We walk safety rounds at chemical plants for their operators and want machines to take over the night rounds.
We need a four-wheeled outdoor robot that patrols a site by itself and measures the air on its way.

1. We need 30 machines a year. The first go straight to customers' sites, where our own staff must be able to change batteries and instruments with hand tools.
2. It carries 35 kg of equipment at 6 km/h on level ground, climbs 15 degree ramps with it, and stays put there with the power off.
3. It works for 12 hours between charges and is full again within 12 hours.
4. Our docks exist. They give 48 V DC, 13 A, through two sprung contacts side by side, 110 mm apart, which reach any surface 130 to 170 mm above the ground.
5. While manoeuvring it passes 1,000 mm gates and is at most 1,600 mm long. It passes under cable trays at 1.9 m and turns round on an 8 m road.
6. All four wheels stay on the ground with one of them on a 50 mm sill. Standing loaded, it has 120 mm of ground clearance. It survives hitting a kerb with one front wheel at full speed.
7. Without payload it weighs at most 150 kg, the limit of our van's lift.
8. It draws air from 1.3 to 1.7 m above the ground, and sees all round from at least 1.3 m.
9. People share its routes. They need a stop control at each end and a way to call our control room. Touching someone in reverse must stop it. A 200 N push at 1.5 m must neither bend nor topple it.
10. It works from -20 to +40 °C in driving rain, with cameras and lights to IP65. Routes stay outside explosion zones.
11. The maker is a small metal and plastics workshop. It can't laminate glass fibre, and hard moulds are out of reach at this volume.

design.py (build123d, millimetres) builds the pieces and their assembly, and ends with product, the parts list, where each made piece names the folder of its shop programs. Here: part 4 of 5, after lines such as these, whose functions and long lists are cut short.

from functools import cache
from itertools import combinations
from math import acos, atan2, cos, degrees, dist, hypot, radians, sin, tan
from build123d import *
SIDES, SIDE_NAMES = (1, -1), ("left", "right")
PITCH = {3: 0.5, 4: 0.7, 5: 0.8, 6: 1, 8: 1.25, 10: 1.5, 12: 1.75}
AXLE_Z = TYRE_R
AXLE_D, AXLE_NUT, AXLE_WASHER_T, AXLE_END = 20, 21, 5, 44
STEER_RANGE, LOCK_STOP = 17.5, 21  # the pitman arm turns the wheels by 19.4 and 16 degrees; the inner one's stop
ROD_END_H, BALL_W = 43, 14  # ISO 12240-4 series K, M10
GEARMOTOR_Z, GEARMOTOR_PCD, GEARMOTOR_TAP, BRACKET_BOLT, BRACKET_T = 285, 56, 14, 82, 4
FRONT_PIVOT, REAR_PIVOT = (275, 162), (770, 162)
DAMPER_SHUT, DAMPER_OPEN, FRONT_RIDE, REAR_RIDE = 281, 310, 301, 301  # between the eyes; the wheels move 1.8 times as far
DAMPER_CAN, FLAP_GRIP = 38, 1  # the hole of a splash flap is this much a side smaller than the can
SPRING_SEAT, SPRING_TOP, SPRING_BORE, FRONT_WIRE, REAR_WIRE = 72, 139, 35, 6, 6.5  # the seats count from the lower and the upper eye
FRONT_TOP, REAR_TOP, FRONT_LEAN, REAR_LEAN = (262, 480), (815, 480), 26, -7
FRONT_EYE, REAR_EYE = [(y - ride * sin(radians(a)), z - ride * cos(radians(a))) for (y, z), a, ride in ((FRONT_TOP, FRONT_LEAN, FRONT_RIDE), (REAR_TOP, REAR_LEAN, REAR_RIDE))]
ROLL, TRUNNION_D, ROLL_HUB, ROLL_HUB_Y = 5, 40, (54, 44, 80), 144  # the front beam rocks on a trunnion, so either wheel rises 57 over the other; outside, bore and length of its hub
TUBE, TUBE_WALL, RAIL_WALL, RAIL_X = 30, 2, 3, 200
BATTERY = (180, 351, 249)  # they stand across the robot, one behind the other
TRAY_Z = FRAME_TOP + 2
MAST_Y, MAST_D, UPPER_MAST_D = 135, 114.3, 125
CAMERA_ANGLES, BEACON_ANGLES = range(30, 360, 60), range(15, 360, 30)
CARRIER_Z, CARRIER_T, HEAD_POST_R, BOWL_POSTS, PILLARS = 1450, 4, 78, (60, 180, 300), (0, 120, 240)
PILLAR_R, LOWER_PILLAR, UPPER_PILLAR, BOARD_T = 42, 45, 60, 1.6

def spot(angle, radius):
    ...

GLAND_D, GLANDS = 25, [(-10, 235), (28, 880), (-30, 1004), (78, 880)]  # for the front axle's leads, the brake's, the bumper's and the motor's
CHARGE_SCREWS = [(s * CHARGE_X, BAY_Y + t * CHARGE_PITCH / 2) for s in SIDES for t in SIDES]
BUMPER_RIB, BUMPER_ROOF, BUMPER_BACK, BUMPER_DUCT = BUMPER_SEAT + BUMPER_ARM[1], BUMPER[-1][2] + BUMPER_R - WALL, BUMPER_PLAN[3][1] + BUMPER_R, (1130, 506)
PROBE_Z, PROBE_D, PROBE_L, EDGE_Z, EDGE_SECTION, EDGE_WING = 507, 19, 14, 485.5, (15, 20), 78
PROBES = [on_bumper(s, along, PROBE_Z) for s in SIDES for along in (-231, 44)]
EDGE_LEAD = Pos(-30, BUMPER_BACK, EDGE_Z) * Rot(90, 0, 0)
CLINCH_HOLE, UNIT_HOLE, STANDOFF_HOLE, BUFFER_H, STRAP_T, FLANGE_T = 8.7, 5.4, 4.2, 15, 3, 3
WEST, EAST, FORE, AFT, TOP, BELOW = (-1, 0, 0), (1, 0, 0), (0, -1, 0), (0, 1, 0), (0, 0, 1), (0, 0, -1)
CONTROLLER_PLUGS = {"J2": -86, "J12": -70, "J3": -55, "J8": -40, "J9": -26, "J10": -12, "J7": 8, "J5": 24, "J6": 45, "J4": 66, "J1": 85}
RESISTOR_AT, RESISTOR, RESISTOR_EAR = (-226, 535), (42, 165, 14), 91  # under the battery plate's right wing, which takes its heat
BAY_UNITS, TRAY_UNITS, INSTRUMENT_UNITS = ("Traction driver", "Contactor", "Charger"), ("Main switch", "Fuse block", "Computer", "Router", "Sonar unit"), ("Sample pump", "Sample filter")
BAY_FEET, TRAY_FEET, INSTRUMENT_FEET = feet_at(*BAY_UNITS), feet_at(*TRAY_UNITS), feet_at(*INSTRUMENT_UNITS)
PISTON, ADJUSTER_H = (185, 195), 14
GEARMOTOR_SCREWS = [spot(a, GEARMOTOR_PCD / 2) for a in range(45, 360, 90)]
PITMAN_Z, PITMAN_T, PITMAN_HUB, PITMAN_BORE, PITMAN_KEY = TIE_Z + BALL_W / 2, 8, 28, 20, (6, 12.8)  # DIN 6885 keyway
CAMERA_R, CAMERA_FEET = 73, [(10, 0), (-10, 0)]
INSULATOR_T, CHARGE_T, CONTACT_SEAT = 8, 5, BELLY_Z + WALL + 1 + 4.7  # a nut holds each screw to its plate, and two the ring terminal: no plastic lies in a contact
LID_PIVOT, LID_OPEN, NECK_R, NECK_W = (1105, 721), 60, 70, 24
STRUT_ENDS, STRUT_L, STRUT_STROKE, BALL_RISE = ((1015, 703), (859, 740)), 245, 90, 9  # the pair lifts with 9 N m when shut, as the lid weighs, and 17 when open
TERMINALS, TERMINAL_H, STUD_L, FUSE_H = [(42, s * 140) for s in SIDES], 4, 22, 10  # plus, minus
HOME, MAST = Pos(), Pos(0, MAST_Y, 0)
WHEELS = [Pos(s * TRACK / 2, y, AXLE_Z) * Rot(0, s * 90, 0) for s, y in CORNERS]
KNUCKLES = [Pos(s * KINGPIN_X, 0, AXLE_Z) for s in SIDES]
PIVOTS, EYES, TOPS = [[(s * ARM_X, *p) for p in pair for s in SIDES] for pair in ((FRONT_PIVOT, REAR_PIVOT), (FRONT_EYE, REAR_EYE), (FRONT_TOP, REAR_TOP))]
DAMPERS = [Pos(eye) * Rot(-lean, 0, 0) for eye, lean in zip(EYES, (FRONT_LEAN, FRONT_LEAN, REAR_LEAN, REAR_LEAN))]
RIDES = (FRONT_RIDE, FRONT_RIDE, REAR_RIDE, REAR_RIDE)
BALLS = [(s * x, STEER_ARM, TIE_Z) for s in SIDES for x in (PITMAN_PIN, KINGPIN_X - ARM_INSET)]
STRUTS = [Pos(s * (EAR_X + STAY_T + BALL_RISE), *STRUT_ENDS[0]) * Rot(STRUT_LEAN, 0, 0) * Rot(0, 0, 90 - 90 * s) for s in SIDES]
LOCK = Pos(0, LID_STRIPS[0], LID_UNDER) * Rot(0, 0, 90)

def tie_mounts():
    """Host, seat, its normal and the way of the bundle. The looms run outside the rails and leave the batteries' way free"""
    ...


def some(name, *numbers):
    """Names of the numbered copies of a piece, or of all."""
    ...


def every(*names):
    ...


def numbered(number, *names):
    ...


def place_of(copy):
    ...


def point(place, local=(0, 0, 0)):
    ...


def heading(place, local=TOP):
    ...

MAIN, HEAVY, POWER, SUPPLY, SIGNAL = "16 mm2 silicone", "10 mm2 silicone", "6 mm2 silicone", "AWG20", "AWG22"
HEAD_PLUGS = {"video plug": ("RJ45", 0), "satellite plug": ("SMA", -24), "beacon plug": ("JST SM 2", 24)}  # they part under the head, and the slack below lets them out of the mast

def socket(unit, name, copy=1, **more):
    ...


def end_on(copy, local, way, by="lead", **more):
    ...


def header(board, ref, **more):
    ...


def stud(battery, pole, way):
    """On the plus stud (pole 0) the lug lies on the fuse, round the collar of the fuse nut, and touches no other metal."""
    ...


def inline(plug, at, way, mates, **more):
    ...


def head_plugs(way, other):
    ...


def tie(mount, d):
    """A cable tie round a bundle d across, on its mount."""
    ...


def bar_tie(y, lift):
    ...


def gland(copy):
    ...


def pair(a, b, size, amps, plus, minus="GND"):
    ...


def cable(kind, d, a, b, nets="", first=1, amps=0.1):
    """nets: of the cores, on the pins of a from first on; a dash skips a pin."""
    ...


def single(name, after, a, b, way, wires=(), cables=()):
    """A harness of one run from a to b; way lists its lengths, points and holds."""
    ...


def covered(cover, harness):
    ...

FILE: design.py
def power_wiring():
    def lead(name, after, a, b, way, amps, size, plus, minus="GND"):
        return single(name, after, a, b, way, pair("a", "b", size, amps, plus, minus))

    contacts = [{"on": f"Contact screw-{k}", "by": "ring M5", "at": (*CHARGE_SCREWS[k - 1], CONTACT_SEAT), "out": FORE, "row": TOP} for k in (2, 4)]
    return [
        {"name": "Dock lead", "after": "Hull screw-1", "ends": {"plus": contacts[0], "minus": contacts[1], "charger": socket("Charger", "dock")},
         "holds": {"floor": tie("dock inner", 10), "wing": tie("dock outer", 10)},
         "runs": [["plus", 118, (52, 375, 190), "floor"], ["minus", 202, (-30, 372, 190), "floor"], ["floor", 270, (130, 385, 184), (165, 398, 181), (215, 392, 188), (258, 384, 220), "wing", 33, "charger"]],
         "wires": [["DOCK", "plus.1", "charger.1", "4 mm2 silicone red", 13], ["DOCK_RETURN", "minus.1", "charger.2", "4 mm2 silicone black", 13]]},
        lead("Driver supply", "Unit screw-1", socket("Contactor", "out"), socket("Traction driver", "supply"), [145, (-272, 582, 338)], 34, HEAVY, "TRACTION", "TRACTION_RETURN"),
        # A glass-fibre sleeve guards the resistor's lead where it turns round the battery plate's edge
        covered("sleeve", lead("Resistor lead", "Unit screw-1", socket("Traction driver", "resistor"), end_on("Brake resistor-1", (-13, RESISTOR[1] / 2, 8), AFT, row=EAST, pitch=6),
                               [145, (-242, 382, 230), (-239, 402, 207)], 9, POWER, "DUMP", "DUMP_RETURN")),
        lead("Motor lead", "Block screw-8", socket("Traction driver", "motor"), end_on("Traction stator-1", (-56, -18, 40), FORE, row=EAST, pitch=8),
             [372, (-240, 520, 400), (-205, 650, 465), tie("motor post", 13), 320, (-150, 770, 486), (0, 772, 495), tie("motor frame", 13), 122, gland("Motor gland-1"), 235, (76, 900, 350), (75, 945, 300)], 44, HEAVY, "MOTOR_A", "MOTOR_B"),
        {"name": "Battery leads", "after": "Terminal fuse-2", "ends": {"plus": stud(2, 0, WEST), "minus": stud(1, 1, WEST), "switch": socket("Main switch", "in")}, "holds": {"strap": tie("battery", 7.6)},
         "runs": [["plus", 160, (88, 570, 515), "switch"], ["minus", 92, "strap", 148, "switch"]],
         "wires": [["BATTERY", "plus.1", "switch.1", f"{MAIN} red", 41], ["BATTERY_RETURN", "minus.1", "switch.2", f"{MAIN} black", 41]]},
        # The link goes on last and comes off first; until then the pack has no circuit through the frame
        single("Battery link", "Strap screw-1", stud(1, 0, EAST), stud(2, 1, EAST), [92, tie("link", 7.6), 92], [["MID", "a.1", "b.1", f"{MAIN} blue", 41]]),
        {"name": "Battery data", "after": "Strap screw-1", "ends": {"front": socket("Battery", "data", 1, keyed="label"), "rear": socket("Battery", "data", 2, keyed="label"), "computer": socket("Computer", "batteries")},
         "runs": [["front", 265, (30, 515, 532), (100, 590, 568), "computer"], ["rear", 265, (30, 545, 545), (100, 590, 572), "computer"]],
         "cables": [cable("3x0.14 screened flex cable", 4, "computer", end, f"BMS{k}_A BMS{k}_B BMS{k}_COMMON", 3 * k - 2) for k, end in ((1, "front"), (2, "rear"))]},
        lead("Switch link", "Board screw-1", socket("Main switch", "out"), socket("Fuse block", "in", row=WEST), [140, (31, 750, 572)], 41, MAIN, "SWITCHED"),
        single("Frame bond", "@tray", socket("Fuse block", "bond"), end_on("Tray screw-3", (0, 0, 0), EAST, "ring M6", row=TOP), [205, (-70, 605, 615), (-130, 586, 565)], [["GND", "a.1", "b.1", f"{MAIN} black", 41]]),
        lead("Traction supply", "Tray screw-1", socket("Fuse block", "traction"), socket("Contactor", "in"), [255, (-36, 578, 548), (-70, 605, 512), tie("traction", 13), 265, (-258, 630, 460)], 34, HEAVY, "PACK_TRACTION"),
        lead("Charge lead", "Tray screw-1", socket("Fuse block", "charge"), socket("Charger", "out"), [280, (2, 584, 550), (35, 612, 520), tie("charge", 11), 270, (262, 622, 460)], 21, POWER, "PACK_CHARGE"),
        lead("Board supply", "Board screw-1", socket("Fuse block", "boards"), header("Fuse", "J1"), [95, tie("supply", 6), 200, (-55, 870, 600), (-90, 898, 618)], 7, "AWG16", "PACK"),
        lead("Controller supply", "Board screw-1", header("Fuse", "J2"), header("Controller", "J1"), [120, (-120, 820, 615)], 4.3, "AWG18", "+24V"),
        lead("Computer supply", "Board screw-1", header("Fuse", "J3"), socket("Computer", "supply"), [170, (-75, 935, 610), tie("computer", 4), 230, (70, 925, 600), (100, 850, 645)], 1.7, SUPPLY, "+24V_PC"),
        lead("Router supply", "Board screw-1", header("Fuse", "J4"), socket("Router", "supply"), [170, (-75, 960, 610), tie("router", 4), 90], 0.7, SUPPLY, "+12V"),
    ]


def front_loom():
    lamps = {f"lamp{k}": end_on(copy, (0, 0, -depth), BELOW) for k, (copy, depth) in enumerate((("Headlamp-2", 24), *((f"Marker lamp-{n}", 16) for n in (4, 2, 1, 3)), ("Headlamp-1", 24)), 1)}
    chain, plugs = ["J8", *lamps], ("J2", "J12", "J3", "J8", "J9")
    return {"name": "Front loom", "after": "Tray screw-1",
            "ends": {**{ref: header("Controller", ref) for ref in plugs},
                     "steering": end_on("Steering gearmotor-1", (-22, 50, 22), AFT, "M12 4", fitted_in_place=True), "angle": end_on("Steering gearmotor-1", (0, 50, 32), AFT, "M8 3", fitted_in_place=True),
                     "lever": end_on("Stop lever-1", (0, 0, -30), BELOW, "M8 4", fitted_in_place=True), "mast plug": inline("JST SM 2", (-60, 296, 562), WEST, "Mast loom.mast plug"), **lamps},
            "holds": {"aft": tie("right aft", 11), "middle": tie("right middle", 11), "fore": tie("right fore", 11), "corner": tie("right corner", 11), "hull": gland("Gland-1"), "rail": tie("lamps aft", 3.5), "nose": tie("lamps fore", 3.5),
                      "fork1": {"at": (-70, -40, 580), "along": AFT}, "fork2": {"at": (60, -55, 582), "along": EAST}},
            "runs": [*([ref, length, (-165, 692 + CONTROLLER_PLUGS[ref], 610), (-222, 595, 560), "aft"] for ref, length in zip(plugs, (205, 215, 225, 235, 245))),
                     {"via": ["aft", 87, "middle", 87, "fore", 160, (-222, 328, 552), (-195, 300, 557), "corner"], "cover": "braid"}, ["corner", 70, "mast plug"],
                     {"via": ["corner", 245, (-50, 285, 515), "hull"], "cover": "braid"}, ["hull", 220, (-18, 205, 315), (-22, 130, 300), "steering"], ["hull", 215, (-8, 205, 330), (0, 125, 315), "angle"],
                     ["hull", 375, (10, 215, 320), (28, 110, 300), (70, 72, 298), (128, 62, 290), "lever"],
                     ["corner", 70, "rail", 235, (-95, 140, 554), "nose", 85, "fork1"], ["fork1", 75, "lamp1"], ["fork1", 75, "lamp2"], ["fork1", 100, "lamp3"],
                     ["fork1", 145, (-30, -62, 575), "fork2"], ["fork2", 80, "lamp4"], ["fork2", 70, (80, -75, 590), "lamp5"], ["fork2", 80, "lamp6"]],
            "wires": [wire for a, b in zip(chain, chain[1:]) for wire in pair(a, b, SIGNAL, 0.35, "LAMPS_24V", "LAMPS")] + pair("J9", "mast plug", SIGNAL, 0.04, "BEACON_24V", "BEACON"),
            "cables": [cable("2x0.75 flex cable", 5.6, "J2", "steering", "STEER_A STEER_B", amps=2.7), cable("3x0.14 screened flex cable", 4, "J12", "angle", "SENSOR_3V3 ANGLE GND"),
                       cable("4x0.34 flex cable", 5.2, "J3", "lever", "LOOP_24V LOOP_A GND LOOP_B")]}


def rear_loom():
    return {"name": "Rear loom", "after": "Tray screw-1",
            "ends": {"J4": header("Controller", "J4"), "J6": header("Controller", "J6"), "J5": header("Fuse", "J5"), "analyser": socket("Gas analyser", "supply", after="Tray screw-5"),
                     "stop": end_on("Stop button-1", (0, 0, -48), BELOW, "ferrule", pitch=5),
                     "brake": end_on("Brake body-1", (-43.5, 0, 18), WEST, "M8 3", exit=WEST, fitted_in_place=True), "encoder": end_on("Motor encoder-1", (-25.5, 0, 7), WEST, "M8 5", fitted_in_place=True)},
            "holds": {"fore": bar_tie(690, 2.5), "middle": bar_tie(815, 4.5), "aft": bar_tie(978, 2.8), "frame": tie("brake frame", 9), "hull": gland("Gland-2"), "motor": tie("brake axle", 9)},
            "runs": [["analyser", 195, "fore", 130, "middle"], ["J6", 120, (-90, 765, 606), "middle"], ["J4", 95, (-95, 780, 595), "middle"], ["middle", 115, (-90, 868, 606), "J5"], ["middle", 170, "aft", 170, (-84, 1030, 645), "stop"],
                     {"via": ["middle", 195, (-35, 865, 602), (20, 845, 590), "frame"], "cover": "braid"}, ["frame", 117, "hull"], {"via": ["hull", 300, (10, 915, 375), (-30, 965, 350), (10, 1018, 332), "motor"], "cover": "braid"},
                     ["motor", 130, "brake"], ["motor", 180, (195, 1024, 345), "encoder"]],
            "wires": pair("J5", "analyser", SUPPLY, 0.3, "+12V"),
            "cables": [cable("4x0.34 flex cable", 5.2, "J4", "stop", "LOOP_A STOP_A LOOP_B STOP_B"), cable("2x0.34 flex cable", 4.6, "J6", "brake", "BRAKE_24V BRAKE", amps=0.7),
                       cable("5x0.14 screened flex cable", 4.5, "J6", "encoder", "+5V ENC_A ENC_B GND MOTOR_HEAT", 3)]}


def bumper_loom():
    """The leads of the probes and of the safety edge."""
    numbers, (y, z) = range(1, len(PROBES) + 1), BUMPER_DUCT
    return {"name": "Bumper loom", "after": "Tray screw-1",
            "ends": {**{f"probe{k}": end_on(f"Sonar probe-{k}", (0, 0, -PROBE_L), BELOW, "M5 3", keyed="label") for k in numbers}, **{f"port{k}": socket("Sonar unit", f"probe{k}", keyed="label", fitted_in_place=True) for k in numbers},
                     "edge": end_on("Safety edge-1", point(EDGE_LEAD), FORE), "J13": header("Controller", "J13", fitted_in_place=True)},
            "holds": {"hull": gland("Gland-3"), "lip": tie("bumper middle", 8), "left": tie("bumper left", 3), "right": tie("bumper right", 3), "tray": {"at": (-30, 992, TRAY_Z + 14), "along": TOP}, "bar": bar_tie(905, 1.8)},
            "runs": [*([f"port{k}", 85 + 10 * k, (5 * k - 9, 997, 606), "tray"] for k in numbers), ["J13", 175, (-100, 800, 612), "bar", 120, (-50, 965, 598), "tray"], ["tray", 100, "hull"],
                     {"via": ["hull", 115, (-30, 1040, 442), "lip"], "cover": "braid"}, ["lip", 105, "edge"], ["lip", 150, (30, 1135, 484), "probe1"], ["lip", 100, "probe3"],
                     ["lip", 210, (30, 1130, 478), (100, y, 488), "left", 200, (RAIL_X, y, z), "probe2"], ["lip", 150, (-100, y, 488), "right", 200, (-RAIL_X, y, z), "probe4"]],
            "cables": [*(cable("coax RG174", 2.8, f"probe{k}", f"port{k}") for k in numbers), cable("2x0.25 flex cable", 3.6, "J13", "edge", "EDGE GND")]}


def mast_loom():
    """Laid before the deck goes on; the intercom's lead waits inside the mast until the collar has passed."""
    return {"name": "Mast loom", "after": "Tray screw-1",
            "ends": {**head_plugs(BELOW, "Head loom"), "intercom": socket("Intercom", "data"), "stereo": socket("Stereo camera", "video"), "mast plug": inline("JST SM 2", (-60, 296, 562), EAST, "Front loom.mast plug"),
                     "lan": socket("Computer", "head"), "usb1": socket("Computer", "stereo"), "usb2": socket("Computer", "intercom"), "gnss": socket("Router", "gnss")},
            "holds": {"top": tie("mast top", 8), "middle": {"at": (0, MAST_Y + 10, 820), "along": TOP}, "flange": tie("mast flange", 9), "foot": tie("mast", 9), "nose": tie("stereo fore", 4), "rail": tie("stereo aft", 4),
                      "corner": tie("left corner", 10), "fore": tie("left fore", 10), "side": tie("left middle", 10), "aft": tie("left aft", 10), "last": tie("satellite", 3)},
            "runs": [*([name, 200, (x, MAST_Y - 40, 1125), (x / 2, MAST_Y, 1095), "top"] for name, (_, x) in HEAD_PLUGS.items()), {"via": ["top", 240, "middle"], "cover": "braid"},
                     ["intercom", 240, (0, 85, 938), (0, 130, 915), "middle"], {"via": ["middle", 305, (0, 125, 660), (0, 160, 590), "flange", 51, "foot"], "cover": "braid"}, ["foot", 68, "mast plug"], ["foot", 162, (30, 296, 564), "corner"],
                     ["stereo", 210, (-25, -22, 560), (55, -20, 560), "nose", 235, (96, 140, 556), "rail", 72, "corner"], {"via": ["corner", 160, (195, 300, 557), (222, 328, 552), "fore", 87, "side", 87, "aft"], "cover": "braid"},
                     *(["aft", length, (218, 595, 562), end] for end, length in (("usb1", 180), ("usb2", 160), ("lan", 150))), ["aft", 225, "last", 145, "gnss"]],
            "wires": pair("mast plug", "beacon plug", SIGNAL, 0.04, "BEACON_24V", "BEACON"),
            "cables": [cable("Cat6", 5, "video plug", "lan"), cable("coax RG174", 2.8, "satellite plug", "gnss"), cable("USB cable", 3.5, "intercom", "usb2"), cable("USB cable", 4, "stereo", "usb1")]}


def head_loom():
    return {"name": "Head loom", "after": "Upper pillar-1",
            "ends": {**head_plugs(TOP, "Mast loom"), "video": socket("Video encoder", "lan"), "beacon": header("Beacon", "J1"), "satellite": end_on("Satellite antenna-1", (0, 0, -11), BELOW)},
            "holds": {"head": {"at": (0, MAST_Y + 14, 1475), "along": TOP}, "neck": {"at": (0, MAST_Y, 1262), "along": TOP}},
            "runs": [["satellite", 128, (-22, MAST_Y, 1525), "head"], ["beacon", 115, (0, MAST_Y + 32, 1530), "head"], ["head", 250, (0, MAST_Y + 52, 1375), (0, MAST_Y + 45, 1325), "neck"], ["video", 56, "neck"],
                     *(["neck", length, name] for name, length in zip(HEAD_PLUGS, (45, 65, 65)))],
            "wires": pair("beacon plug", "beacon", SIGNAL, 0.04, "BEACON_24V", "BEACON"), "cables": [cable("Cat6", 5, "video", "video plug"), cable("coax RG174", 2.8, "satellite", "satellite plug")]}


def aerial_loom():
    """Plugged and tied to the deck on the bench."""
    return {"name": "Aerials", "after": "Antenna nut-1",
            "ends": {**{f"antenna{k}": end_on(f"Stub antenna-{k}", (0, 0, -11), BELOW, "SMA", exit=AFT, keyed="label") for k in range(1, 5)},
                     **{f"port{k}": socket("Router", f"aerial{k}", keyed="label", after="Deck screw-1") for k in range(1, 5)}},
            "holds": {place: tie(f"aerials {place}", 6.5) for place in ("left", "right", "fore", "middle", "aft")},
            "runs": [["antenna1", 195, "left"], ["antenna3", 65, "left"], ["antenna2", 180, "right"], ["antenna4", 60, "right"],
                     ["left", 240, (215, 305, 568), "fore"], ["right", 525, (-80, 285, 590), (140, 290, 590), (215, 315, 568), "fore"], {"via": ["fore", 145, "middle", 250, "aft"], "cover": "spiral"},
                     *(["aft", length, (236, 855, 548), f"port{k}"] for k, length in enumerate((140, 155, 170, 185), 1))],
            "cables": [cable("coax RG174", 2.8, f"antenna{k}", f"port{k}") for k in range(1, 5)]}


def short_leads():
    def hose(name, after, a, b, way):
        return single(name, after, a, b, way, cables=[cable("FEP hose 6x4", 6, "a", "b")])

    def video(k, way):
        wires = [[net, f"a.{pin}", f"b.{pin}", f"AWG28 {colour}", 0.2] for pin, (net, colour) in enumerate((("CAM_5V", "red"), ("GND", "black"), (f"VIDEO{k}_P", "yellow"), (f"VIDEO{k}_N", "white")), 1)]
        return covered("twisted", single(f"Camera lead {k}", "Head screw-1", socket("Camera", "video", k, keyed="label"), socket("Video encoder", f"camera{k}", keyed="label"), way, wires))

    return [
        {"name": "Traction control", "after": "Tray screw-1", "ends": {"J5": header("Controller", "J5"), "coil": socket("Contactor", "coil"), "driver": socket("Traction driver", "can")},
         "holds": {"rail": tie("control", 5.5)},
         "runs": [["J5", 185, (-170, 712, 612), "rail"], ["rail", 270, (-285, 668, 400), "coil"], ["rail", 455, (-290, 670, 440), (-305, 520, 400), "driver"]],
         "wires": pair("J5", "coil", SIGNAL, 0.2, "COIL_24V", "COIL"), "cables": [cable("3x0.25 screened CAN cable", 4, "J5", "driver", "CANH CANL GND", 3)]},
        single("CAN link", "Board screw-1", header("Controller", "J7"), socket("Computer", "can"), [300, (-80, 722, 625), (70, 758, 650)], cables=[cable("3x0.25 screened CAN cable", 4, "a", "b", "CANH CANL GND")]),
        single("LAN link", "Board screw-1", socket("Computer", "lan"), socket("Router", "lan"), [175, (172, 858, 678)], cables=[cable("Cat6", 5, "a", "b")]),
        single("Sonar link", "Board screw-1", socket("Sonar unit", "data"), socket("Computer", "sonar"), [265, (80, 965, 640), (125, 860, 682)], cables=[cable("USB cable", 3.5, "a", "b")]),
        single("Analyser link", "Tray screw-5", socket("Gas analyser", "data"), socket("Computer", "analyser"), [235, (20, 565, 620), (100, 600, 602)], cables=[cable("USB cable", 3.5, "a", "b")]),
        single("Pump lead", "Tray screw-5", header("Controller", "J10"), socket("Sample pump", "supply"), [360, (-90, 670, 625), (40, 500, 645)], pair("a", "b", SIGNAL, 0.2, "PUMP_24V", "PUMP")),
        single("Button lead", "Pod screw-1", end_on("Call button-1", (0, 0, -22), BELOW), socket("Intercom", "button", keyed="coloured housing"), [75, (-6, 50, 886)], pair("a", "b", "AWG26", 0.01, "CALL")),
        single("Speaker lead", "Pod screw-1", end_on("Loudspeaker-1", (0, 0, -12), BELOW), socket("Intercom", "speaker", keyed="coloured housing"), [125, (14, 58, 860)], pair("a", "b", "AWG26", 0.35, "SPEAKER_P", "SPEAKER_N")),
        *(video(k, [165, point(MAST, (*spot(a, 24), CARRIER_Z + 2))]) for k, a in enumerate(CAMERA_ANGLES, 1)), video(7, [110]),
        hose("Intake hose", "Tray screw-5", end_on("Hose fitting-1", (0, 0, 18), TOP, "fitting"), socket("Sample filter", "in"), [160, (166, 166, 500), (158, 205, 540), tie("hose", 6), 152]),
        hose("Pump hose", "Flange nut-1", socket("Sample filter", "out"), socket("Sample pump", "in"), [48]),
        hose("Sample hose", "Flange nut-1", socket("Sample pump", "out"), socket("Gas analyser", "in"), [90]),
        hose("Exhaust hose", "Tray screw-5", socket("Gas analyser", "out"), end_on("Exhaust vent-1", (0, 0, -14), BELOW, "fitting"), [235, (-86, 600, 572), tie("exhaust", 6), 270, (-80, 790, 560), (-30, 850, 550), (-15, 866, 515)]),
    ]


def harnesses():
    return [*power_wiring(), front_loom(), rear_loom(), bumper_loom(), mast_loom(), head_loom(), aerial_loom(), *short_leads()]


# ---------------------------------------------------------------- pieces
ALLOY, SHEET, STEEL, S355 = "aluminium 6061-T6", "aluminium 5052-H32", "mild steel S235", "structural steel S355"
WHITE, GREY, BLACK_COAT, ANODISED, SMOKED = "#f4f4f2 paint", "#8b939b paint", "black paint", "dark grey anodised aluminium", "#101216 plastic"
WHEEL = "wheel 145/75 R8, knobby pneumatic tyre on a five-spoke alloy rim"
TRANSAXLE = "transaxle: DC motor 24 V 500 W 3000 rpm, gearbox 39:1 with differential, spring brake 6 N m with hand release, Hall encoder and thermistor"
STEERING = "worm gear motor 24 V 50 W, 300:1, 30 N m, holds 200 N m, slip clutch set to 80 N m, shaft 20 with absolute angle sensor"
DAMPER = f"coil-over damper, {DAMPER_OPEN} between eyes, stroke {DAMPER_OPEN - DAMPER_SHUT}, with progressive bump stops"
ROD_END = "sealed track rod end M10 female, bore 10, 14 kN"
GAS_SPRING = "gas spring 6/15, stroke 90, length 245, 100 N, ball sockets, studs M6 x 12"
CAM_LOCK = "sealed cam lock 19 x 20, IP66, with gasket, O-ring and weather cap, bevelled cam 25, 2 keys, keyed alike"
GLAND = "cable gland M25 x 1.5, nylon, IP68, with multi-hole insert"
MAIN_SWITCH = "two-pole battery isolator switch 100 A 48 V, knob with detents and padlock eye"
SONAR = "four-channel ultrasonic ranging set, 0.2 to 2.5 m, IP67 probes with plug-in leads, USB 5 V 0.5 W"


def thread(male, d, start, end, at=(0, 0), pitch=None):
    return {"male": male, "d": d, "pitch": pitch or PITCH[d], "from": [*at, start], "to": [*at, end]}


def made(name, material, finish):
    return {name: {"folder": name.lower().replace(" ", "_"), "material": material, "finish": finish}}


def bought(what, finish, grams, threads=(), **more):
    return {"bought": what, "finish": finish, "grams": grams, **({"threads": threads} if threads else {}), **more}


PIECES = {
    **made("Upper rail", ALLOY, ANODISED),
    **made("Cross tube", ALLOY, ANODISED),
    **made("Post", ALLOY, ANODISED),
    **made("Lower rail", ALLOY, ANODISED),
    **made("Sill", ALLOY, ANODISED),
    **made("Mast plate", ALLOY, ANODISED),
    **made("Damper lug", ALLOY, ANODISED),
    **made("Pivot pad", ALLOY, ANODISED),
    **made("Fixing pad", ALLOY, ANODISED),
    **made("Deck post", ALLOY, ANODISED),
    **made("Front hull stay", ALLOY, ANODISED),
    **made("Rear hull stay", ALLOY, ANODISED),
    **made("Bumper post", ALLOY, ANODISED),
    **made("Bumper arm", ALLOY, ANODISED),
    **made("Rod socket", ALLOY, ANODISED),
    **made("Pivot block", ALLOY, ANODISED),
    **made("Battery plate", SHEET, ANODISED),
    **made("Battery strap", SHEET, "aluminium"),
    **made("Battery cheek", SHEET, "aluminium"),
    **made("Battery pad", "foam", "black rubber"),
    **made("Splash flap", "rubber EPDM", "black rubber"),
    **made("Rear splash flap", "rubber EPDM", "black rubber"),
    **made("Pad gasket", "rubber EPDM", "black rubber"),
    **made("Post gasket", "rubber EPDM", "black rubber"),
    **made("Intercom gasket", "rubber EPDM", "black rubber"),
    **made("Equipment tray", SHEET, "aluminium"),
    **made("Instrument tray", SHEET, "aluminium"),
    **made("Loom bar", SHEET, "aluminium"),
    **made("Tail stay", SHEET, "aluminium"),
    **made("Hinge ear", SHEET, "aluminium"),
    **made("Lid rib", ALLOY, "aluminium"),
    **made("Lid strip", SHEET, "aluminium"),
    **made("Keeper", SHEET, "aluminium"),
    **made("Camera carrier", SHEET, "aluminium"),
    **made("Ground plate", SHEET, "aluminium"),
    **made("Skid plate", SHEET, BLACK_COAT),
    **made("Hull", "ASA", "#565b61 plastic"),
    **made("Deck", "ASA", "#f4f4f2 plastic"),
    **made("Cowl", "ASA", "#f4f4f2 plastic"),
    **made("Lid", "ASA", "#f4f4f2 plastic"),
    **made("Upper panel", "ASA", "#f4f4f2 plastic"),
    **made("Lower panel", "ASA", "#f4f4f2 plastic"),
    **made("Nose", "PA12", WHITE),
    **made("Bumper", "PA12", WHITE),
    **made("Tail cap", "PA12", WHITE),
    **made("Intercom pod", "PA12", WHITE),
    **made("Rod foot", "PA12", WHITE),
    **made("Rod tip", "PA12", WHITE),
    **made("Mast collar", "PA12", WHITE),
    **made("Head bowl", "PA12", WHITE),
    **made("Head band", "PA12", WHITE),
    **made("Head lid", "PA12", WHITE),
    **made("Head cap", "PA12", WHITE),
    **made("Front housing", "PA12", GREY),
    **made("Service cover", "PA12", GREY),
    **made("Lower mast", ALLOY, WHITE),
    **made("Upper mast", ALLOY, WHITE),
    **made("Mast flange", ALLOY, WHITE),
    **made("Axle beam", S355, BLACK_COAT),
    **made("Yoke", S355, BLACK_COAT),
    **made("Front cheek", STEEL, BLACK_COAT),
    **made("Rear cheek", STEEL, BLACK_COAT),
    **made("Swing tube", S355, BLACK_COAT),
    **made("Saddle", S355, BLACK_COAT),
    **made("Roll hub", S355, BLACK_COAT),
    **made("Roll stop", STEEL, BLACK_COAT),
    **made("Trunnion", S355, BLACK_COAT),
    **made("Axle seat", STEEL, BLACK_COAT),
    **made("Motor bracket", S355, BLACK_COAT),
    **made("Knuckle", S355, "zinc steel"),
    **made("Stub axle", S355, "zinc steel"),
    **made("Steering arm", S355, "zinc steel"),
    **made("Pitman arm", S355, "zinc steel"),
    **made("Axle washer", S355, "zinc steel"),
    **made("Beam sleeve", "stainless steel 304", "stainless steel"),
    **made("Trunnion washer", "stainless steel 304", "stainless steel"),
    **made("Front hub", "steel C45", "zinc steel"),
    **made("Rear hub", "steel C45", "zinc steel"),
    **made("Pivot sleeve", "stainless steel 303", "stainless steel"),
    **made("Bearing spacer", "stainless steel 303", "stainless steel"),
    **made("Tie rod", "stainless steel 303", "stainless steel"),
    **made("Kingpin", "alloy steel 42CrMo4", "nickel"),
    **made("Intake rod", "stainless steel 304", "stainless steel"),
    **made("Insulator", "acetal (POM)", "black plastic"),
    **made("Charging plate", "copper", "nickel"),
    **made("Camera window", "acrylic", SMOKED),
    **made("Stereo window", "acrylic", SMOKED),
    **made("Controller board", "FR4", "green plastic"),
    **made("Fuse board", "FR4", "green plastic"),
    **made("Beacon board", "FR4", "green plastic"),
    "Tyre": bought(WHEEL, "#1c1c1c rubber", 3000, material="rubber NR"),
    "Rim": bought(WHEEL, "#c9cbcc paint", 1500, material="aluminium A356"),
    "Dust cap": bought("hub cap 38 mm", "#9a9c9c plastic", 8, material="PP"),
    "Transaxle case": bought(TRANSAXLE, "aluminium", 2600),
    "Half shaft": bought(TRANSAXLE, "steel", 1300, [thread(True, 12, AXLE_NUT + 2.5, AXLE_END)]),
    "Differential": bought(TRANSAXLE, "steel", 1100),
    "Layshaft": bought(TRANSAXLE, "steel", 400),
    "Traction stator": bought(TRANSAXLE, "black paint", 2300),
    "Traction rotor": bought(TRANSAXLE, "copper", 1900),
    "Brake body": bought(TRANSAXLE, "zinc steel", 820),
    "Brake disc": bought(TRANSAXLE, "black plastic", 80),
    "Motor encoder": bought(TRANSAXLE, "black plastic", 40),
    "Steering gearmotor": bought(STEERING, "aluminium", 1450, [thread(False, 6, 0, GEARMOTOR_TAP, p) for p in GEARMOTOR_SCREWS]),
    "Steering shaft": bought(STEERING, "steel", 480, [thread(False, 8, PITMAN_Z - GEARMOTOR_Z + 0.5, PITMAN_Z - GEARMOTOR_Z + 16.5)]),
    "Damper body": bought(DAMPER, "#1673c4 paint", 250, [thread(True, DAMPER_CAN, -SPRING_TOP, 30 - SPRING_TOP, pitch=1.5)]),
    "Spring collar": bought(DAMPER, "aluminium", 22, [thread(False, DAMPER_CAN, 0, ADJUSTER_H, pitch=1.5)]),
    "Damper rod": bought(DAMPER, "chrome", 190),
    "Spring seat": bought(DAMPER, "aluminium", 15),
    **made("Coil spring", "spring steel", "#1673c4 paint"),
    **made("Rear spring", "spring steel", "#1673c4 paint"),
    "Rod end": bought(ROD_END, "zinc steel", 55, [{"male": False, "d": 10, "pitch": 1.5, "from": [ROD_END_H, 0, 0], "to": [ROD_END_H - 20, 0, 0]}]),
    "Rod end ball": bought(ROD_END, "chrome", 17),
    "Bearing outer ring": {"bought": "BEARING 6004"},
    "Bearing inner ring": {"bought": "BEARING 6004"},
    "Pivot bush": bought("polyurethane suspension bush 18 x 25 x 29", "black plastic", 12, material="TPU"),
    "Kingpin bush": bought("flanged plain bush 16 x 18 x 17, flange 24, bronze lined with PTFE", "phosphor bronze", 9),
    "Roll bush": bought("flanged bronze bush 40 x 44 x 30, flange 48 x 2, with grease grooves", "phosphor bronze", 74),
    "Hub nipple": bought("straight grease nipple DIN 71412 A, M6 x 1", "zinc steel", 3, [thread(True, 6, 0, -5.5)]),
    "Thrust washer": bought("bronze thrust washer 16 x 30 x 2", "phosphor bronze", 9),
    "Hub key": bought("parallel key DIN 6885 A 6 x 6 x 32", "steel", 9),
    "Steering key": bought("parallel key DIN 6885 A 6 x 6 x 25", "steel", 7),
    "Pitman washer": bought("large washer ISO 7094 M8", "zinc steel", 13),
    "Shell washer": bought("large washer ISO 7094 M6", "zinc steel", 5),
    "Shell spacer": bought("aluminium round spacer M6 x 3, plain, outside 10", "aluminium", 0.4),
    "Contact washer": bought("large washer ISO 7093 M5", "stainless steel", 1.2),
    "Mast bush": bought("snap-in cable bush for a 22 mm hole, bore 19", "black plastic", 1.5, material="PA6"),
    "Battery": bought("LiFePO4 battery 12.8 V 200 Ah, self-heating for charge from -20 C, with management circuit and isolated RS-485 port, M8 studs", "#2b2f36 plastic", 19100,
                      [thread(True, 8, BATTERY[2] + TERMINAL_H, BATTERY[2] + TERMINAL_H + STUD_L, p) for p in TERMINALS]),
    "Terminal fuse": bought("battery stud fuse 60 A 58 V, M8, breaks 5 kA at 32 V", "light grey plastic", 14),
    "Terminal nut": bought("insulating cap nut M8 for battery studs", "black plastic", 11, [thread(False, 8, 0, 8)]),
    "Fuse nut": bought("isolating nut M8 for stud fuses, with insulating floor and collar for an M10 lug", "red plastic", 11, [thread(False, 8, 2, 10)]),
    "Main switch": bought(MAIN_SWITCH, "black plastic", 260),
    "Switch knob": bought(MAIN_SWITCH, "red plastic", 25),
    "Traction driver": bought("DC motor driver 24 V, 50 A, 70 A peak, CAN, with 30 A brake chopper set to 29.6 V", "aluminium", 600),
    "Brake resistor": bought("aluminium-clad brake resistor 1.2 ohm, 250 W on a heat sink, with leads", "aluminium", 240),
    "Contactor": bought("two-pole DC contactor 80 A with precharge, coil 24 V 4 W", "black plastic", 380),
    "Charger": bought("step-down charger 48 V to 28.8 V 600 W", "aluminium", 1100),
    "Fuse block": bought("fuse block 32 V, traction 40 A, charge 30 A, boards 10 A", "black plastic", 300),
    "Computer": bought("embedded navigation and video computer 24 V 30 W with inertial unit, PoE port and two RS-485 ports", "dark grey paint", 900),
    "Router": bought("LTE and WLAN router with RTK satellite receiver 12 V 8 W", "black paint", 400),
    "Sonar unit": bought(SONAR, "black plastic", 45),
    "Sonar probe": bought(SONAR, "white plastic", 10),
    "Safety edge": bought("self-adhesive EPDM safety edge 15 x 20, 790 long, IP67, 8.2 kohm end resistor, with lead", "black rubber", 122, material="rubber EPDM"),
    "Gas analyser": bought("six-cell gas analyser 12 V 3 W with flow sensor", "light grey paint", 1200),
    "Sample pump": bought("diaphragm gas pump 24 V 4 W, 2 l/min", "black plastic", 220),
    "Sample filter": bought("dust and water filter for 6 mm tube", "white plastic", 80),
    "Camera": bought("camera module 720p 5 V 1 W, 72 degree M12 lens", "black plastic", 45, [thread(False, 3, 0, 8, p) for p in CAMERA_FEET]),
    "Stereo camera": bought("USB stereo camera 5 V 2 W, base 122 mm", "black plastic", 160),
    "Video encoder": bought("eight-channel video encoder, PoE 12 W", "aluminium", 180),
    "Intercom": bought("USB intercom panel 5 V 2 W with microphone and status lights", "black plastic", 90),
    "Call button": bought("call button 19 mm, IP67, 24 V 2 A", "stainless steel", 20, [thread(True, 19, 0, -16, pitch=1)]),
    "Button nut": bought("panel nut M19 x 1", "nickel", 3, [thread(False, 19, 0, 3, pitch=1)]),
    "Loudspeaker": bought("weatherproof loudspeaker 28 mm, 8 ohm 1 W, with grille", "#77797a paint", 14),
    "Headlamp": bought("LED headlamp 20 mm 24 V 3 W", "#15171a plastic", 25),
    "Marker lamp": bought("LED marker lamp 12 mm 24 V 0.5 W", "#3a3c3e plastic", 6),
    "Beacon lens": bought("panel light pipe 8 mm", "#56627a plastic", 0.5, material="PC"),
    "Stub antenna": bought("stub antenna LTE and WLAN, M12 stud with SMA jack", "black plastic", 35, [thread(True, 12, 0, -11, pitch=1)]),
    "Satellite antenna": bought("active satellite antenna 66 mm, M12 stud, with coaxial lead", "white plastic", 110, [thread(True, 12, 0, -11, pitch=1)]),
    "Antenna nut": bought("panel nut M12 x 1", "nickel", 2, [thread(False, 12, 0, 3, pitch=1)]),
    "Stop lever": bought("lever stop switch 16 mm, 2 NC, 24 V 3 A", "#e2451c plastic", 25, [thread(True, 16, 0, -12, pitch=1)]),
    "Lever nut": bought("panel nut M16 x 1", "nickel", 3, [thread(False, 16, 0, 3, pitch=1)]),
    "Stop button": bought("emergency stop button 22 mm, 40 mm head, twist release, 2 NC", "red plastic", 56, [thread(True, 22, 0, -13, pitch=1.5)]),
    "Stop button nut": bought("panel nut M22 x 1.5", "grey plastic", 4, [thread(False, 22, 0, 6, pitch=1.5)]),
    "Hose fitting": bought("push-in fitting M10 x 1 for 6 mm tube", "nickel", 12, [thread(True, 10, 0, -8, pitch=1)]),
    "Gland": bought(f"{GLAND} for cables of 2.8 to 6", "black plastic", 16, [thread(True, GLAND_D, 0, -10, pitch=1.5)], material="PA6"),
    "Motor gland": bought(f"{GLAND} for two wires of 6.5", "black plastic", 16, [thread(True, GLAND_D, 0, -10, pitch=1.5)], material="PA6"),
    "Gland nut": bought("gland lock nut M25 x 1.5, nylon", "black plastic", 3, [thread(False, GLAND_D, 0, 6, pitch=1.5)], material="PA6"),
    "Drain valve": bought("one-way drain valve for a 12 mm hole", "black plastic", 2),
    "Exhaust vent": bought("panel vent 20 mm with sintered filter and push-in fitting for 6 mm tube", "black plastic", 6),
    "Tie mount": bought("self-adhesive cable tie mount 16 x 12", "black plastic", 0.4, material="PA6"),
    "Lid seal": bought("self-adhesive hollow EPDM sponge D profile 9 x 6", "white plastic", 40, material="foam"),
    "Cowl seal": bought("double-sided adhesive foam tape 6 x 3", "white plastic", 5, material="foam"),
    "Belt seal": bought("self-adhesive soft EPDM foam tape 9 x 5", "black rubber", 18, material="foam"),
    "Nose seal": bought("self-adhesive soft EPDM foam tape 9 x 3", "black rubber", 3, material="foam"),
    "Rubber buffer": bought("instrument shock mount 15 x 15 M4, male and female", "black rubber", 7, [thread(False, 4, 0, 5), thread(True, 4, BUFFER_H, BUFFER_H + 10)]),
    "Gas spring tube": bought(GAS_SPRING, "black paint", 66),
    "Gas spring rod": bought(GAS_SPRING, "chrome", 34),
    "Ball stud": bought(GAS_SPRING, "zinc steel", 6, [thread(True, 6, 0, -12)]),
    "Stud spacer": bought("aluminium round spacer M6 x 5, plain, outside 12", "aluminium", 1),
    "Shoulder screw": bought("shoulder screw 8 x 10, M6, ISO 7379, 12.9", "zinc steel", 11, [thread(True, 6, -2.6, -11)]),
    "Lock barrel": bought(CAM_LOCK, "chrome", 26, [thread(True, 19, 0, -20, pitch=1)]),
    "Lock plug": bought(CAM_LOCK, "zinc steel", 25),
    "Lock gasket": bought(CAM_LOCK, "black rubber", 0.2, material="rubber EPDM"),
    "Lock ring": bought(CAM_LOCK, "black rubber", 0.1, material="rubber NBR"),
    "Lock cap": bought(CAM_LOCK, "#f4f4f2 rubber", 1.4, material="rubber EPDM"),
    "Lock nut": bought("panel nut M19 x 1", "nickel", 3, [thread(False, 19, 0, 3, pitch=1)]),
    "Lower pillar": bought("hexagon standoff M4 x 45, female", "nickel", 11, [thread(False, 4, 0, LOWER_PILLAR)]),
    "Rivet nut": bought("blind rivet nut M6, countersunk, sheet 1.7-4.5, steel", "zinc steel", 4, [thread(False, 6, -8, -15)]),
    "Upper pillar": bought("hexagon standoff M4 x 60, male and female", "nickel", 20, [thread(True, 4, 0, -8), thread(False, 4, UPPER_PILLAR, UPPER_PILLAR - 10)]),
    "Clinch nut": {"bought": "CLINCH M6"},
    "Unit nut": {"bought": "CLINCH M4"},
    "Resistor stud": {"bought": "STUD M4x12"},
    "Board standoff": {"bought": "STANDOFF M3x10"},
    "Housing insert": {"bought": "INSERT M4x8"},
    "Stereo insert": {"bought": "INSERT M4x8"},
    "Intercom insert": {"bought": "INSERT M3x5"},
    "Spigot insert": {"bought": "INSERT M5x8"},
    "Bowl insert": {"bought": "INSERT M4x8"},
    "Cap insert": {"bought": "INSERT M3x5"},
    "Bumper insert": {"bought": "INSERT M6x10"},
    # Every screw that has no lock nut has a dry locking patch; liquid threadlocker would craze the ASA shells
    "Unit screw": {"bought": "ISO7380 M4x10"},
    "Cheek screw": {"bought": "ISO4017 M6x12"},
    "Strap screw": {"bought": "ISO4762 M6x20"},
    "Hull screw": {"bought": "ISO7380 M6x16"},
    "Contact screw": {"bought": "ISO10642 M5x35"},
    "Block screw": {"bought": "ISO4017 M8x35"},
    "Pivot bolt": {"bought": "ISO4017 M10x55"},
    "Bracket bolt": {"bought": "ISO4017 M8x70"},
    "Gearmotor screw": {"bought": "ISO4762 M6x16"},
    "Pitman screw": {"bought": "ISO4762 M8x16"},
    "Ball bolt": {"bought": "ISO4017 M10x40"},
    "Housing screw": {"bought": "ISO7380 M4x10"},
    "Wheel bolt": {"bought": "ISO4762 M10x20"},
    "Seat screw": {"bought": "ISO4762 M10x25"},
    "Nose screw": {"bought": "ISO4762 M6x20"},
    "Stereo screw": {"bought": "ISO4762 M4x35"},
    "Bumper bolt": {"bought": "ISO4017 M8x35"},
    "Bumper screw": {"bought": "ISO7380 M6x20"},
    "Tray screw": {"bought": "ISO4762 M6x16"},
    "Buffer screw": {"bought": "ISO7380 M4x6"},
    "Board screw": {"bought": "ISO7380 M3x8"},
    "Bar screw": {"bought": "ISO7380 M4x10"},
    "Deck screw": {"bought": "ISO4017 M6x16"},
    "Tail screw": {"bought": "ISO10642 M6x20"},
    "Mast bolt": {"bought": "ISO4762 M8x20"},
    "Mast screw": {"bought": "ISO7380 M5x12"},
    "Pod screw": {"bought": "ISO4762 M5x12"},
    "Intercom screw": {"bought": "ISO7380 M3x10"},
    "Head screw": {"bought": "ISO4762 M4x12"},
    "Camera screw": {"bought": "ISO4762 M3x10"},
    "Cap screw": {"bought": "ISO7380 M3x8"},
    "Contact nut": {"bought": "ISO4032 M5"},
    "Stud nut": {"bought": "ISO10511 M5"},
    "Pivot nut": {"bought": "ISO10511 M10"},
    "Kingpin nut": {"bought": "ISO10511 M12"},
    "Bracket nut": {"bought": "ISO10511 M8"},
    "Ball nut": {"bought": "ISO10511 M10"},
    "Axle nut": {"bought": "ISO10511 M12"},
    "Trunnion nut": {"bought": "ISO10511 M12"},
    "Bar nut": {"bought": "ISO10511 M4"},
    "Hinge nut": {"bought": "ISO10511 M6"},
    "Flange nut": {"bought": "ISO10511 M4"},
    "Resistor nut": {"bought": "ISO10511 M4"},
    "Jam nut": {"bought": "ISO4035 M10"},
    "Kingpin washer": {"bought": "ISO7089 M12"},
    "Mast ring": {"bought": "ORING 114x3", "material": "rubber EPDM"},
    "Rod ring": {"bought": "ORING 14x3", "material": "rubber EPDM"},
    "Bowl ring": {"bought": "ORING 110x3", "material": "rubber EPDM"},
    "Lid ring": {"bought": "ORING 210x3", "material": "rubber EPDM"},
    "Cap ring": {"bought": "ORING 105x3", "material": "rubber EPDM"},
    "Roll seal": {"bought": "ORING 48x2.5", "material": "rubber NBR"},
    "Bumper washer": {"bought": "ISO7089 M8"},
    "Nose washer": {"bought": "ISO7089 M6"},
    "Hinge washer": {"bought": "ISO7089 M6"},
}

# ---------------------------------------------------------------- bodies, joints and joins
CORNER_NAMES = ("front left", "front right", "rear left", "rear right")
AXLE_OF = ("front swing frame", "front swing frame", "rear axle", "rear axle")
SPRINGS = ("Coil spring-1", "Coil spring-2", "Rear spring-1", "Rear spring-2")


def swing(pivot, eye, top, length):
    """The angle by which an axle has swung about x when its dampers have this length."""
    arm, stay = dist(pivot, eye), dist(pivot, top)
    opening = [degrees(acos((arm ** 2 + stay ** 2 - span ** 2) / (2 * arm * stay))) for span in (dist(eye, top), length)]
    return round((opening[1] - opening[0]) * (1 if eye[0] < pivot[0] else -1), 2)


def mounts_on(*hosts):
    return [copy for copy, (host, *_) in zip(some("Tie mount"), tie_mounts().values()) if host in every(*hosts)]


def by_plate(name):
    """The units' screws or nuts on battery plate, equipment tray and instrument tray."""
    copies, bay, instruments = some(name), len(BAY_FEET), -len(INSTRUMENT_FEET)
    return copies[:bay], copies[bay:instruments], copies[instruments:]


def bodies():
    hardware = ("Pivot sleeve", "Pivot bolt", "Pivot nut")
    found = {
        "chassis": ["Upper rail-1"],
        "front swing frame": every("Swing tube", "Front cheek", "Saddle", "Roll hub", "Roll bush", "Roll seal", "Hub nipple") + [c for n in hardware for c in some(n, 1, 2, 5, 6)],
        "front axle": every("Axle beam", "Beam sleeve", "Yoke", "Trunnion", "Trunnion washer", "Trunnion nut", "Roll stop", "Thrust washer", "Kingpin", "Kingpin washer", "Kingpin nut", "Motor bracket", "Skid plate",
                            "Bracket bolt", "Bracket nut", "Steering gearmotor", "Gearmotor screw", "Front housing", "Service cover", "Housing insert", "Housing screw", "Stop lever", "Lever nut"),
        "rear axle": every("Transaxle case", "Traction stator", "Brake body", "Motor encoder", "Rear cheek", "Axle seat", "Seat screw") + mounts_on("Traction stator") + [c for n in hardware for c in some(n, 3, 4, 7, 8)],
        "pitman": every("Steering shaft", "Steering key", "Pitman arm", "Pitman washer", "Pitman screw") + [c for n in (1, 3) for c in numbered(n, "Rod end ball", "Ball bolt", "Ball nut")],
        "differential": every("Differential"), "layshaft": every("Layshaft"), "traction rotor": every("Traction rotor", "Brake disc"),
        "lid": every("Lid", "Lid rib", "Lid strip", "Stud spacer", "Lock barrel", "Lock gasket", "Lock nut") + some("Ball stud", 3, 4),
        "lock": every("Lock plug", "Lock ring"), "lock cap": every("Lock cap"), "main switch": every("Switch knob"),
    }
    for k, corner in enumerate(CORNER_NAMES, 1):
        found[f"{corner} wheel"] = numbered(k, "Tyre", "Rim", "Dust cap") + some("Wheel bolt", *range(4 * k - 3, 4 * k + 1))
        found[f"{corner} damper"] = [*numbered(k, "Damper body", "Spring collar"), SPRINGS[k - 1]]
        found[f"{corner} damper rod"] = numbered(k, "Damper rod", "Spring seat")
    for k, side in enumerate(SIDE_NAMES, 1):
        pair = (2 * k - 1, 2 * k)
        found[f"{side} knuckle"] = numbered(k, "Knuckle", "Stub axle", "Steering arm", "Bearing spacer", "Axle washer", "Axle nut") + some("Kingpin bush", *pair) + some("Bearing inner ring", *pair) + numbered(2 * k, "Rod end ball", "Ball bolt", "Ball nut")
        found[f"{side} tie rod"] = some("Tie rod", k) + some("Rod end", *pair) + some("Jam nut", *pair)
        found[f"{side} gas rod"], found[f"{side} gas tube"] = some("Gas spring rod", k), some("Gas spring tube", k)
        found[f"front {side} wheel"] += some("Front hub", k) + some("Bearing outer ring", *pair)
        found[f"rear {side} wheel"] += numbered(k, "Rear hub", "Hub key", "Half shaft") + numbered(k + 2, "Axle washer", "Axle nut")
    return found


def hinge(name, on, moves, at, axis, **more):
    return {"name": name, "type": "hinge", "on": on, "moves": moves, "at": at, "axis": axis, **more}

def joints():
    found = [hinge(f"{end} swing", "chassis", body, (0, *points[0]), EAST, range=sorted(swing(*points, length) for length in (DAMPER_SHUT, DAMPER_OPEN)))
             for end, body, points in (("front", AXLE_OF[0], (FRONT_PIVOT, FRONT_EYE, FRONT_TOP)), ("rear", AXLE_OF[2], (REAR_PIVOT, REAR_EYE, REAR_TOP)))]
    found.append(hinge("front roll", "front swing frame", "front axle", (0, ROLL_HUB_Y, AXLE_Z), AFT, range=[-ROLL, ROLL], holds_by="load"))
    found.append(hinge("steering", "front axle", "pitman", (0, 0, GEARMOTOR_Z), TOP, range=[-STEER_RANGE, STEER_RANGE]))
    for k, side in enumerate(SIDE_NAMES):
        found += [hinge(f"{side} kingpin", "front axle", f"{side} knuckle", point(KNUCKLES[k]), TOP),
                  hinge(f"{side} tie rod", "pitman", f"{side} tie rod", BALLS[2 * k], TOP),  # ball joints at both ends
                  hinge(f"front {side} wheel", f"{side} knuckle", f"front {side} wheel", point(WHEELS[k]), EAST),
                  hinge(f"rear {side} wheel", "rear axle", f"rear {side} wheel", point(WHEELS[k + 2]), EAST)]
    for corner, top, damper, ride in zip(CORNER_NAMES, TOPS, DAMPERS, RIDES):
        found += [hinge(f"{corner} damper", "chassis", f"{corner} damper", top, EAST),
                  {"name": f"{corner} stroke", "type": "slide", "on": f"{corner} damper", "moves": f"{corner} damper rod", "at": point(damper, (0, 0, PISTON[0])), "axis": heading(damper), "range": [ride - DAMPER_OPEN, ride - DAMPER_SHUT]}]
    found += [hinge(name, "rear axle", name, point(place_of(copy)), EAST) for name, copy in (("differential", "Differential-1"), ("layshaft", "Layshaft-1"), ("traction rotor", "Traction rotor-1"))]
    found += [hinge("lid", "chassis", "lid", (0, *LID_PIVOT), WEST, range=[0, LID_OPEN], after={"lock": 90}, holds_by=numbered(1, "Gas spring rod", "Gas spring tube")),
              hinge("lock", "lid", "lock", point(LOCK), TOP, range=[0, 90]),
              {"name": "lock cap", "type": "slide", "on": "lid", "moves": "lock cap", "at": point(LOCK), "axis": TOP, "range": [0, 20], "loose": True},
              hinge("main switch", "chassis", "main switch", point(place_of("Switch knob-1")), TOP, range=[0, 90], holds_by=["Switch knob-1", "Main switch-1"])]
    for side, strut in zip(SIDE_NAMES, STRUTS):
        out = round(STRUT_L - dist(*STRUT_ENDS), 1)
        found += [hinge(f"{side} gas rod", "chassis", f"{side} gas rod", point(strut), EAST),  # ball sockets at both ends
                  {"name": f"{side} gas spring", "type": "slide", "on": f"{side} gas rod", "moves": f"{side} gas tube", "at": point(strut, (0, 0, 120)), "axis": heading(strut), "range": [out - STRUT_STROKE, out]}]
    return found


def joined(how, copies, *hosts):
    """Each copy to its host; the hosts share the copies out in consecutive runs."""
    return [[copy, hosts[k * len(hosts) // len(copies)], how] for k, copy in enumerate(copies)]


def joins():
    crosses = some("Cross tube")
    return [
        # TIG fillets on the frame, the mast and the lid's hinge
        *joined("weld", crosses, "Upper rail-1"), *joined("weld", crosses, "Upper rail-2"),
        *joined("weld", some("Post"), "Cross tube-2", "Cross tube-3"), *joined("weld", some("Post", 1, 3, 2, 4), *some("Lower rail")),
        *joined("weld", every("Sill", "Battery plate"), "Lower rail-1"), *joined("weld", every("Sill", "Battery plate"), "Lower rail-2"),
        *joined("weld", some("Cross tube", 1, 5), "Mast plate-1"), *joined("weld", some("Damper lug"), "Cross tube-1", "Cross tube-4"),
        *joined("weld", some("Pivot pad", 1, 3, 2, 4), *some("Lower rail")), *joined("weld", some("Fixing pad")[:4], *some("Lower rail")), *joined("weld", some("Fixing pad")[4:], "Cross tube-5"),
        *joined("weld", some("Deck post"), "Cross tube-2", "Cross tube-6", "Cross tube-5"), ["Rod socket-1", "Upper rail-1", "weld"], ["Mast flange-1", "Lower mast-1", "weld"],
        *joined("weld", some("Front hull stay"), *some("Upper rail")), *joined("weld", some("Rear hull stay"), *some("Upper rail")), *joined("weld", some("Bumper post"), *some("Upper rail")),
        *joined("weld", some("Hinge ear"), "Tail stay-1"), *joined("weld", some("Lid strip"), "Lid rib-1"), *joined("weld", some("Lid strip"), "Lid rib-2"),
        # MAG fillets on the axles; cheeks and lugs are welded over a gauge for the pivot sleeves
        *joined("weld", every("Yoke", "Trunnion", "Roll stop"), "Axle beam-1"), *joined("weld", every("Front cheek", "Saddle", "Roll hub"), "Swing tube-1"), *joined("weld", some("Saddle"), "Roll hub-1"),
        *joined("weld", some("Rear cheek"), *some("Axle seat")),
        *joined("weld", some("Stub axle"), *some("Knuckle")), *joined("weld", some("Steering arm"), *some("Knuckle")),
        # Clinch nuts, studs and standoffs lock in the sheet by their knurl and groove; rivet nuts are upset behind the wall
        *joined("press", some("Clinch nut"), "Battery plate-1", "Tail stay-1"), *joined("crimp", some("Rivet nut"), *some("Upper rail")), *joined("press", some("Roll bush"), "Roll hub-1"),
        *(join for nuts, host in zip(by_plate("Unit nut"), ("Battery plate-1", "Equipment tray-1", "Instrument tray-1")) for join in joined("press", nuts, host)),
        *joined("press", some("Board standoff"), "Equipment tray-1"), *joined("press", some("Resistor stud"), "Battery plate-1"),
        *joined("press", some("Pivot bush"), *some("Pivot block")), *joined("press", some("Kingpin bush"), *some("Knuckle")),
        *joined("press", some("Bearing outer ring"), *some("Front hub")), *joined("snap", some("Mast bush"), "Lower mast-1"), *joined("snap", some("Dust cap"), *some("Rim")),
        # The knurled inserts are melted in
        *joined("press", some("Housing insert")[:5], "Front housing-1"), *joined("press", some("Housing insert")[5:], "Service cover-1"), *joined("press", some("Stereo insert"), "Nose-1"),
        *joined("press", some("Intercom insert"), "Intercom pod-1"), *joined("press", every("Spigot insert", "Bowl insert"), "Head bowl-1"), *joined("press", some("Cap insert"), "Head lid-1"),
        # Acrylic adhesive; lamps, windows, probes, loudspeaker, lock, pod and head band are bedded in silicone, and tapes, safety edge and mounts are self-adhesive
        *joined("glue", every("Upper panel", "Lower panel"), "Hull-1"), *joined("glue", every("Stereo window", "Headlamp", "Marker lamp"), "Nose-1"),
        *joined("glue", some("Camera window")[:6] + some("Beacon lens"), "Head band-1"), *joined("glue", some("Camera window", 7), "Head bowl-1"),
        *joined("glue", every("Rod foot", "Mast collar", "Cowl seal"), "Deck-1"), ["Rod tip-1", "Intake rod-1", "glue"], *joined("glue", some("Loudspeaker"), "Intercom pod-1"),
        *joined("glue", some("Battery pad"), "Battery strap-1", *some("Post")), ["Head band-1", "Head bowl-1", "glue"], ["Intercom pod-1", "Lower mast-1", "glue"],
        *joined("glue", every("Lid seal", "Cowl seal"), "Cowl-1"), ["Nose seal-1", "Nose-1", "glue"], *joined("glue", every("Lid strip", "Lock barrel"), "Lid-1"),
        *joined("glue", every("Sonar probe", "Safety edge"), "Bumper-1"),
        *joined("glue", every("Exhaust vent", "Drain valve", "Splash flap", "Rear splash flap", "Pad gasket", "Post gasket", "Belt seal"), "Hull-1"),
        *joined("glue", some("Tie mount"), *(host for host, *_ in tie_mounts().values())),
    ]


# ---------------------------------------------------------------- order of assembly
def put(copies, way=None, travel=60):
    return {"put": [copies] if isinstance(copies, str) else copies, **({"from": way, "travel": travel} if way else {})}


def fit(*batches, travel=60, then=()):
    """Steps that bring each batch of copies in along their own axes; then: the further moves that lead outside."""
    steps = []
    for copies in batches:
        ways = {}
        for copy in some(copies) if isinstance(copies, str) else copies:
            ways.setdefault(tuple(heading(place_of(copy))), []).append(copy)
        steps += [{"put": alike, "path": [[travel * v for v in way], *then]} if then else put(alike, way, travel) for way, alike in ways.items()]
    return steps


def aside(name, steps, way, travel):
    """A group that is built on the bench and then brought in."""
    return [{"group": name, "steps": steps}, put(f"@{name}", way, travel)]


def frame_steps():
    mounts = mounts_on("Post", "Sill", "Cross tube", "Upper rail", "Battery plate", "Mast plate")
    hanging = [copy for copy in mounts if heading(place_of(copy))[2] < 0]
    return [put("Upper rail-1"), put(some("Cross tube"), WEST), put("Upper rail-2", WEST), put(every("Damper lug", "Front hull stay", "Rear hull stay", "Bumper post"), BELOW), put(some("Fixing pad")[4:], FORE), put("Rod socket-1", EAST),
            put(every("Mast plate", "Deck post"), TOP), put(some("Post"), BELOW),
            *aside("frame floor", [put("Lower rail-1"), put(some("Sill"), WEST), put("Lower rail-2", WEST), put(some("Pivot pad") + some("Fixing pad")[:4], BELOW), put("Battery plate-1", TOP)], BELOW, 60),
            *fit(some("Clinch nut")[:4], by_plate("Unit nut")[0], "Rivet nut", "Hose fitting"), *fit(hanging, travel=120, then=[(0, 600, 0)]),
            *fit([copy for copy in mounts if copy not in hanging], some("Battery pad")[2:], travel=10),
            put(some("Resistor stud"), TOP), *fit("Brake resistor", "Resistor nut", "Battery cheek", "Cheek screw"), put(every(*BAY_UNITS), TOP, 400), *fit(by_plate("Unit screw")[0]),
            *aside("mast foot", [put("Lower mast-1"), put("Mast flange-1", BELOW), *fit(mounts_on("Lower mast"), travel=10, then=[(0, 0, 80)])], TOP, 60), *fit("Mast bolt", some("Mast bush", 1), mounts_on("Mast flange"))]


def pivot_steps(pair, way):
    """The pivot blocks are bolted into an axle's forks on the bench, one by one."""
    steps = []
    for k in pair:
        steps += aside(f"{CORNER_NAMES[k - 1]} pivot", [put(f"Pivot block-{k}"), *fit(some("Pivot bush", k), some("Pivot sleeve", k))], way, 60)
    return steps + fit(some("Pivot bolt", *pair), some("Pivot nut", *pair))


def front_axle_steps():
    steps = [put("Axle beam-1"), put("Yoke-1", EAST), put("Yoke-2", WEST), put(every("Trunnion", "Roll stop"), AFT), *fit("Beam sleeve")]
    for k, (side, out) in enumerate(zip(SIDE_NAMES, (EAST, WEST)), 1):
        steps += aside(f"{side} knuckle", [put(f"Knuckle-{k}"), put(f"Stub axle-{k}", out), put(f"Steering arm-{k}", AFT), *fit(some("Kingpin bush", 2 * k - 1, 2 * k), some("Thrust washer", k))], out, 90)
    drive = [put(every("Steering gearmotor", "Steering shaft")), put("Motor bracket-1", BELOW), *fit("Gearmotor screw"), put("Steering key-1", EAST, 20), put("Pitman arm-1", BELOW), *fit("Pitman washer", "Pitman screw")]
    steps += [put(some("Kingpin"), TOP, 110), *fit("Kingpin washer", "Kingpin nut")]
    for k, (side, out, inward) in enumerate(zip(SIDE_NAMES, (EAST, WEST), (WEST, EAST)), 1):
        ends = [step for n, way in ((2 * k - 1, inward), (2 * k, out)) for step in (put(f"Jam nut-{n}", way), put(numbered(n, "Rod end", "Rod end ball"), way))]
        drive += aside(f"{side} tie rod", [put(f"Tie rod-{k}"), *ends], BELOW, 60)
    drive += fit(some("Ball bolt", 1, 3), some("Ball nut", 1, 3))
    steps += [*aside("steering drive", drive, TOP, 60), put("Skid plate-1", BELOW), *fit("Bracket bolt", travel=70), *fit("Bracket nut", travel=20), *fit(some("Ball bolt", 2, 4), some("Ball nut", 2, 4)),
              *aside("front housing", [put("Front housing-1"), *fit(some("Housing insert")[:5])], TOP, 200),
              *aside("service cover", [put("Service cover-1"), *fit(some("Housing insert")[5:], "Stop lever", "Lever nut", travel=40)], FORE, 100), *fit("Housing screw")]
    frame = [put("Roll hub-1"), put("Saddle-1", AFT), put("Saddle-2", FORE), put("Swing tube-1", BELOW), put(some("Front cheek"), TOP), *fit("Roll bush", "Roll seal", "Hub nipple"), *pivot_steps((1, 2), AFT)]
    return [*steps, *aside("swing frame", frame, AFT, 130), *fit("Trunnion washer", "Trunnion nut")]


def rear_axle_steps():
    steps = [put(every("Transaxle case", "Half shaft", "Differential", "Layshaft", "Traction stator", "Traction rotor", "Brake body", "Brake disc", "Motor encoder"))]
    for k, side in enumerate(SIDE_NAMES, 1):
        steps += aside(f"{side} rear arm", [put(f"Axle seat-{k}"), put(f"Rear cheek-{2 * k - 1}", WEST), put(f"Rear cheek-{2 * k}", EAST)], BELOW, 60)
    return steps + fit("Seat screw", mounts_on("Traction stator")) + pivot_steps((3, 4), FORE)


def running_gear_steps():
    """The struts hang first. Each axle then rises flat against its pads, and the dampers' eyes swing into their forks one at a time."""
    steps, onward = [], [(0, -50, 0), (0, 0, 200)]
    for k, (corner, damper, spring, flap) in enumerate(zip(CORNER_NAMES, DAMPERS, SPRINGS, every("Splash flap", "Rear splash flap")), 1):
        strut = [put(numbered(k, "Damper body", "Spring collar", "Damper rod")), put(spring, heading(damper, BELOW), 150), {"put": [f"Spring seat-{k}"], "path": [heading(damper, (0, 0, 3.5)), heading(damper, (0, -60, 0))]},
                 put(flap, heading(damper), 110), *fit(some("Pivot sleeve", k + 4, k + 8))]
        steps += [*aside(f"{corner} strut", strut, heading(damper, BELOW), 120), *fit(some("Pivot bolt", k + 8), then=onward), *fit(some("Pivot nut", k + 8), travel=42, then=onward)]
    for name, axle, pair, away in (("front axle", front_axle_steps(), (5, 6), 62), ("rear axle", rear_axle_steps(), (7, 8), -30)):
        steps += [*aside(name, axle, BELOW, 200), *fit(some("Pivot bolt", *pair)), *fit(some("Pivot nut", *pair), travel=30, then=[(0, away, 0), (0, 0, -150)])]
    steps += fit("Block screw")
    for k, (side, out) in enumerate(zip(SIDE_NAMES, (EAST, WEST)), 1):
        inner, outer = [put(numbered(n, "Bearing outer ring", "Bearing inner ring"), heading(place_of(f"Bearing outer ring-{n}"))) for n in (2 * k - 1, 2 * k)]
        steps += aside(f"{side} hub", [put(f"Front hub-{k}"), inner, put(f"Bearing spacer-{k}", out), outer], out, 80)
    steps += [put("Hub key-1", BELOW), put("Hub key-2", TOP), *fit("Rear hub", "Axle washer", "Axle nut", travel=80)]
    steps += [put(numbered(k, "Tyre", "Rim"), heading(wheel), 150) for k, wheel in enumerate(WHEELS, 1)]
    return steps + fit("Wheel bolt", "Dust cap")


def head_steps():
    """The head is built, wired and tested on the bench."""
    carrier = [put("Camera carrier-1"), *fit(some("Camera", 7), some("Camera screw", 13, 14), some("Camera")[:6], some("Camera screw")[:12], "Lower pillar", some("Head screw", 6, 7, 8))]
    return [put("Head bowl-1"), *fit("Spigot insert", "Bowl insert", some("Camera window", 7)), put("Bowl ring-1", BELOW), *fit("Video encoder", travel=150), *fit(some("Head screw", 1, 2)),
            *aside("camera ring", carrier, TOP, 80), *fit(some("Head screw", 3, 4, 5), "Beacon board", "Upper pillar"),
            *aside("band", [put("Head band-1"), *fit(some("Camera window")[:6], "Beacon lens")], TOP, 200),
            *aside("head lid", [put("Head lid-1"), *fit("Cap insert", "Cap ring"), put("Lid ring-1", BELOW)], TOP, 60),
            *aside("satellite antenna", [put("Ground plate-1"), *fit("Satellite antenna", some("Antenna nut", 5))], TOP, 60), *fit(some("Head screw", 9, 10, 11), "Head cap", "Cap screw")]
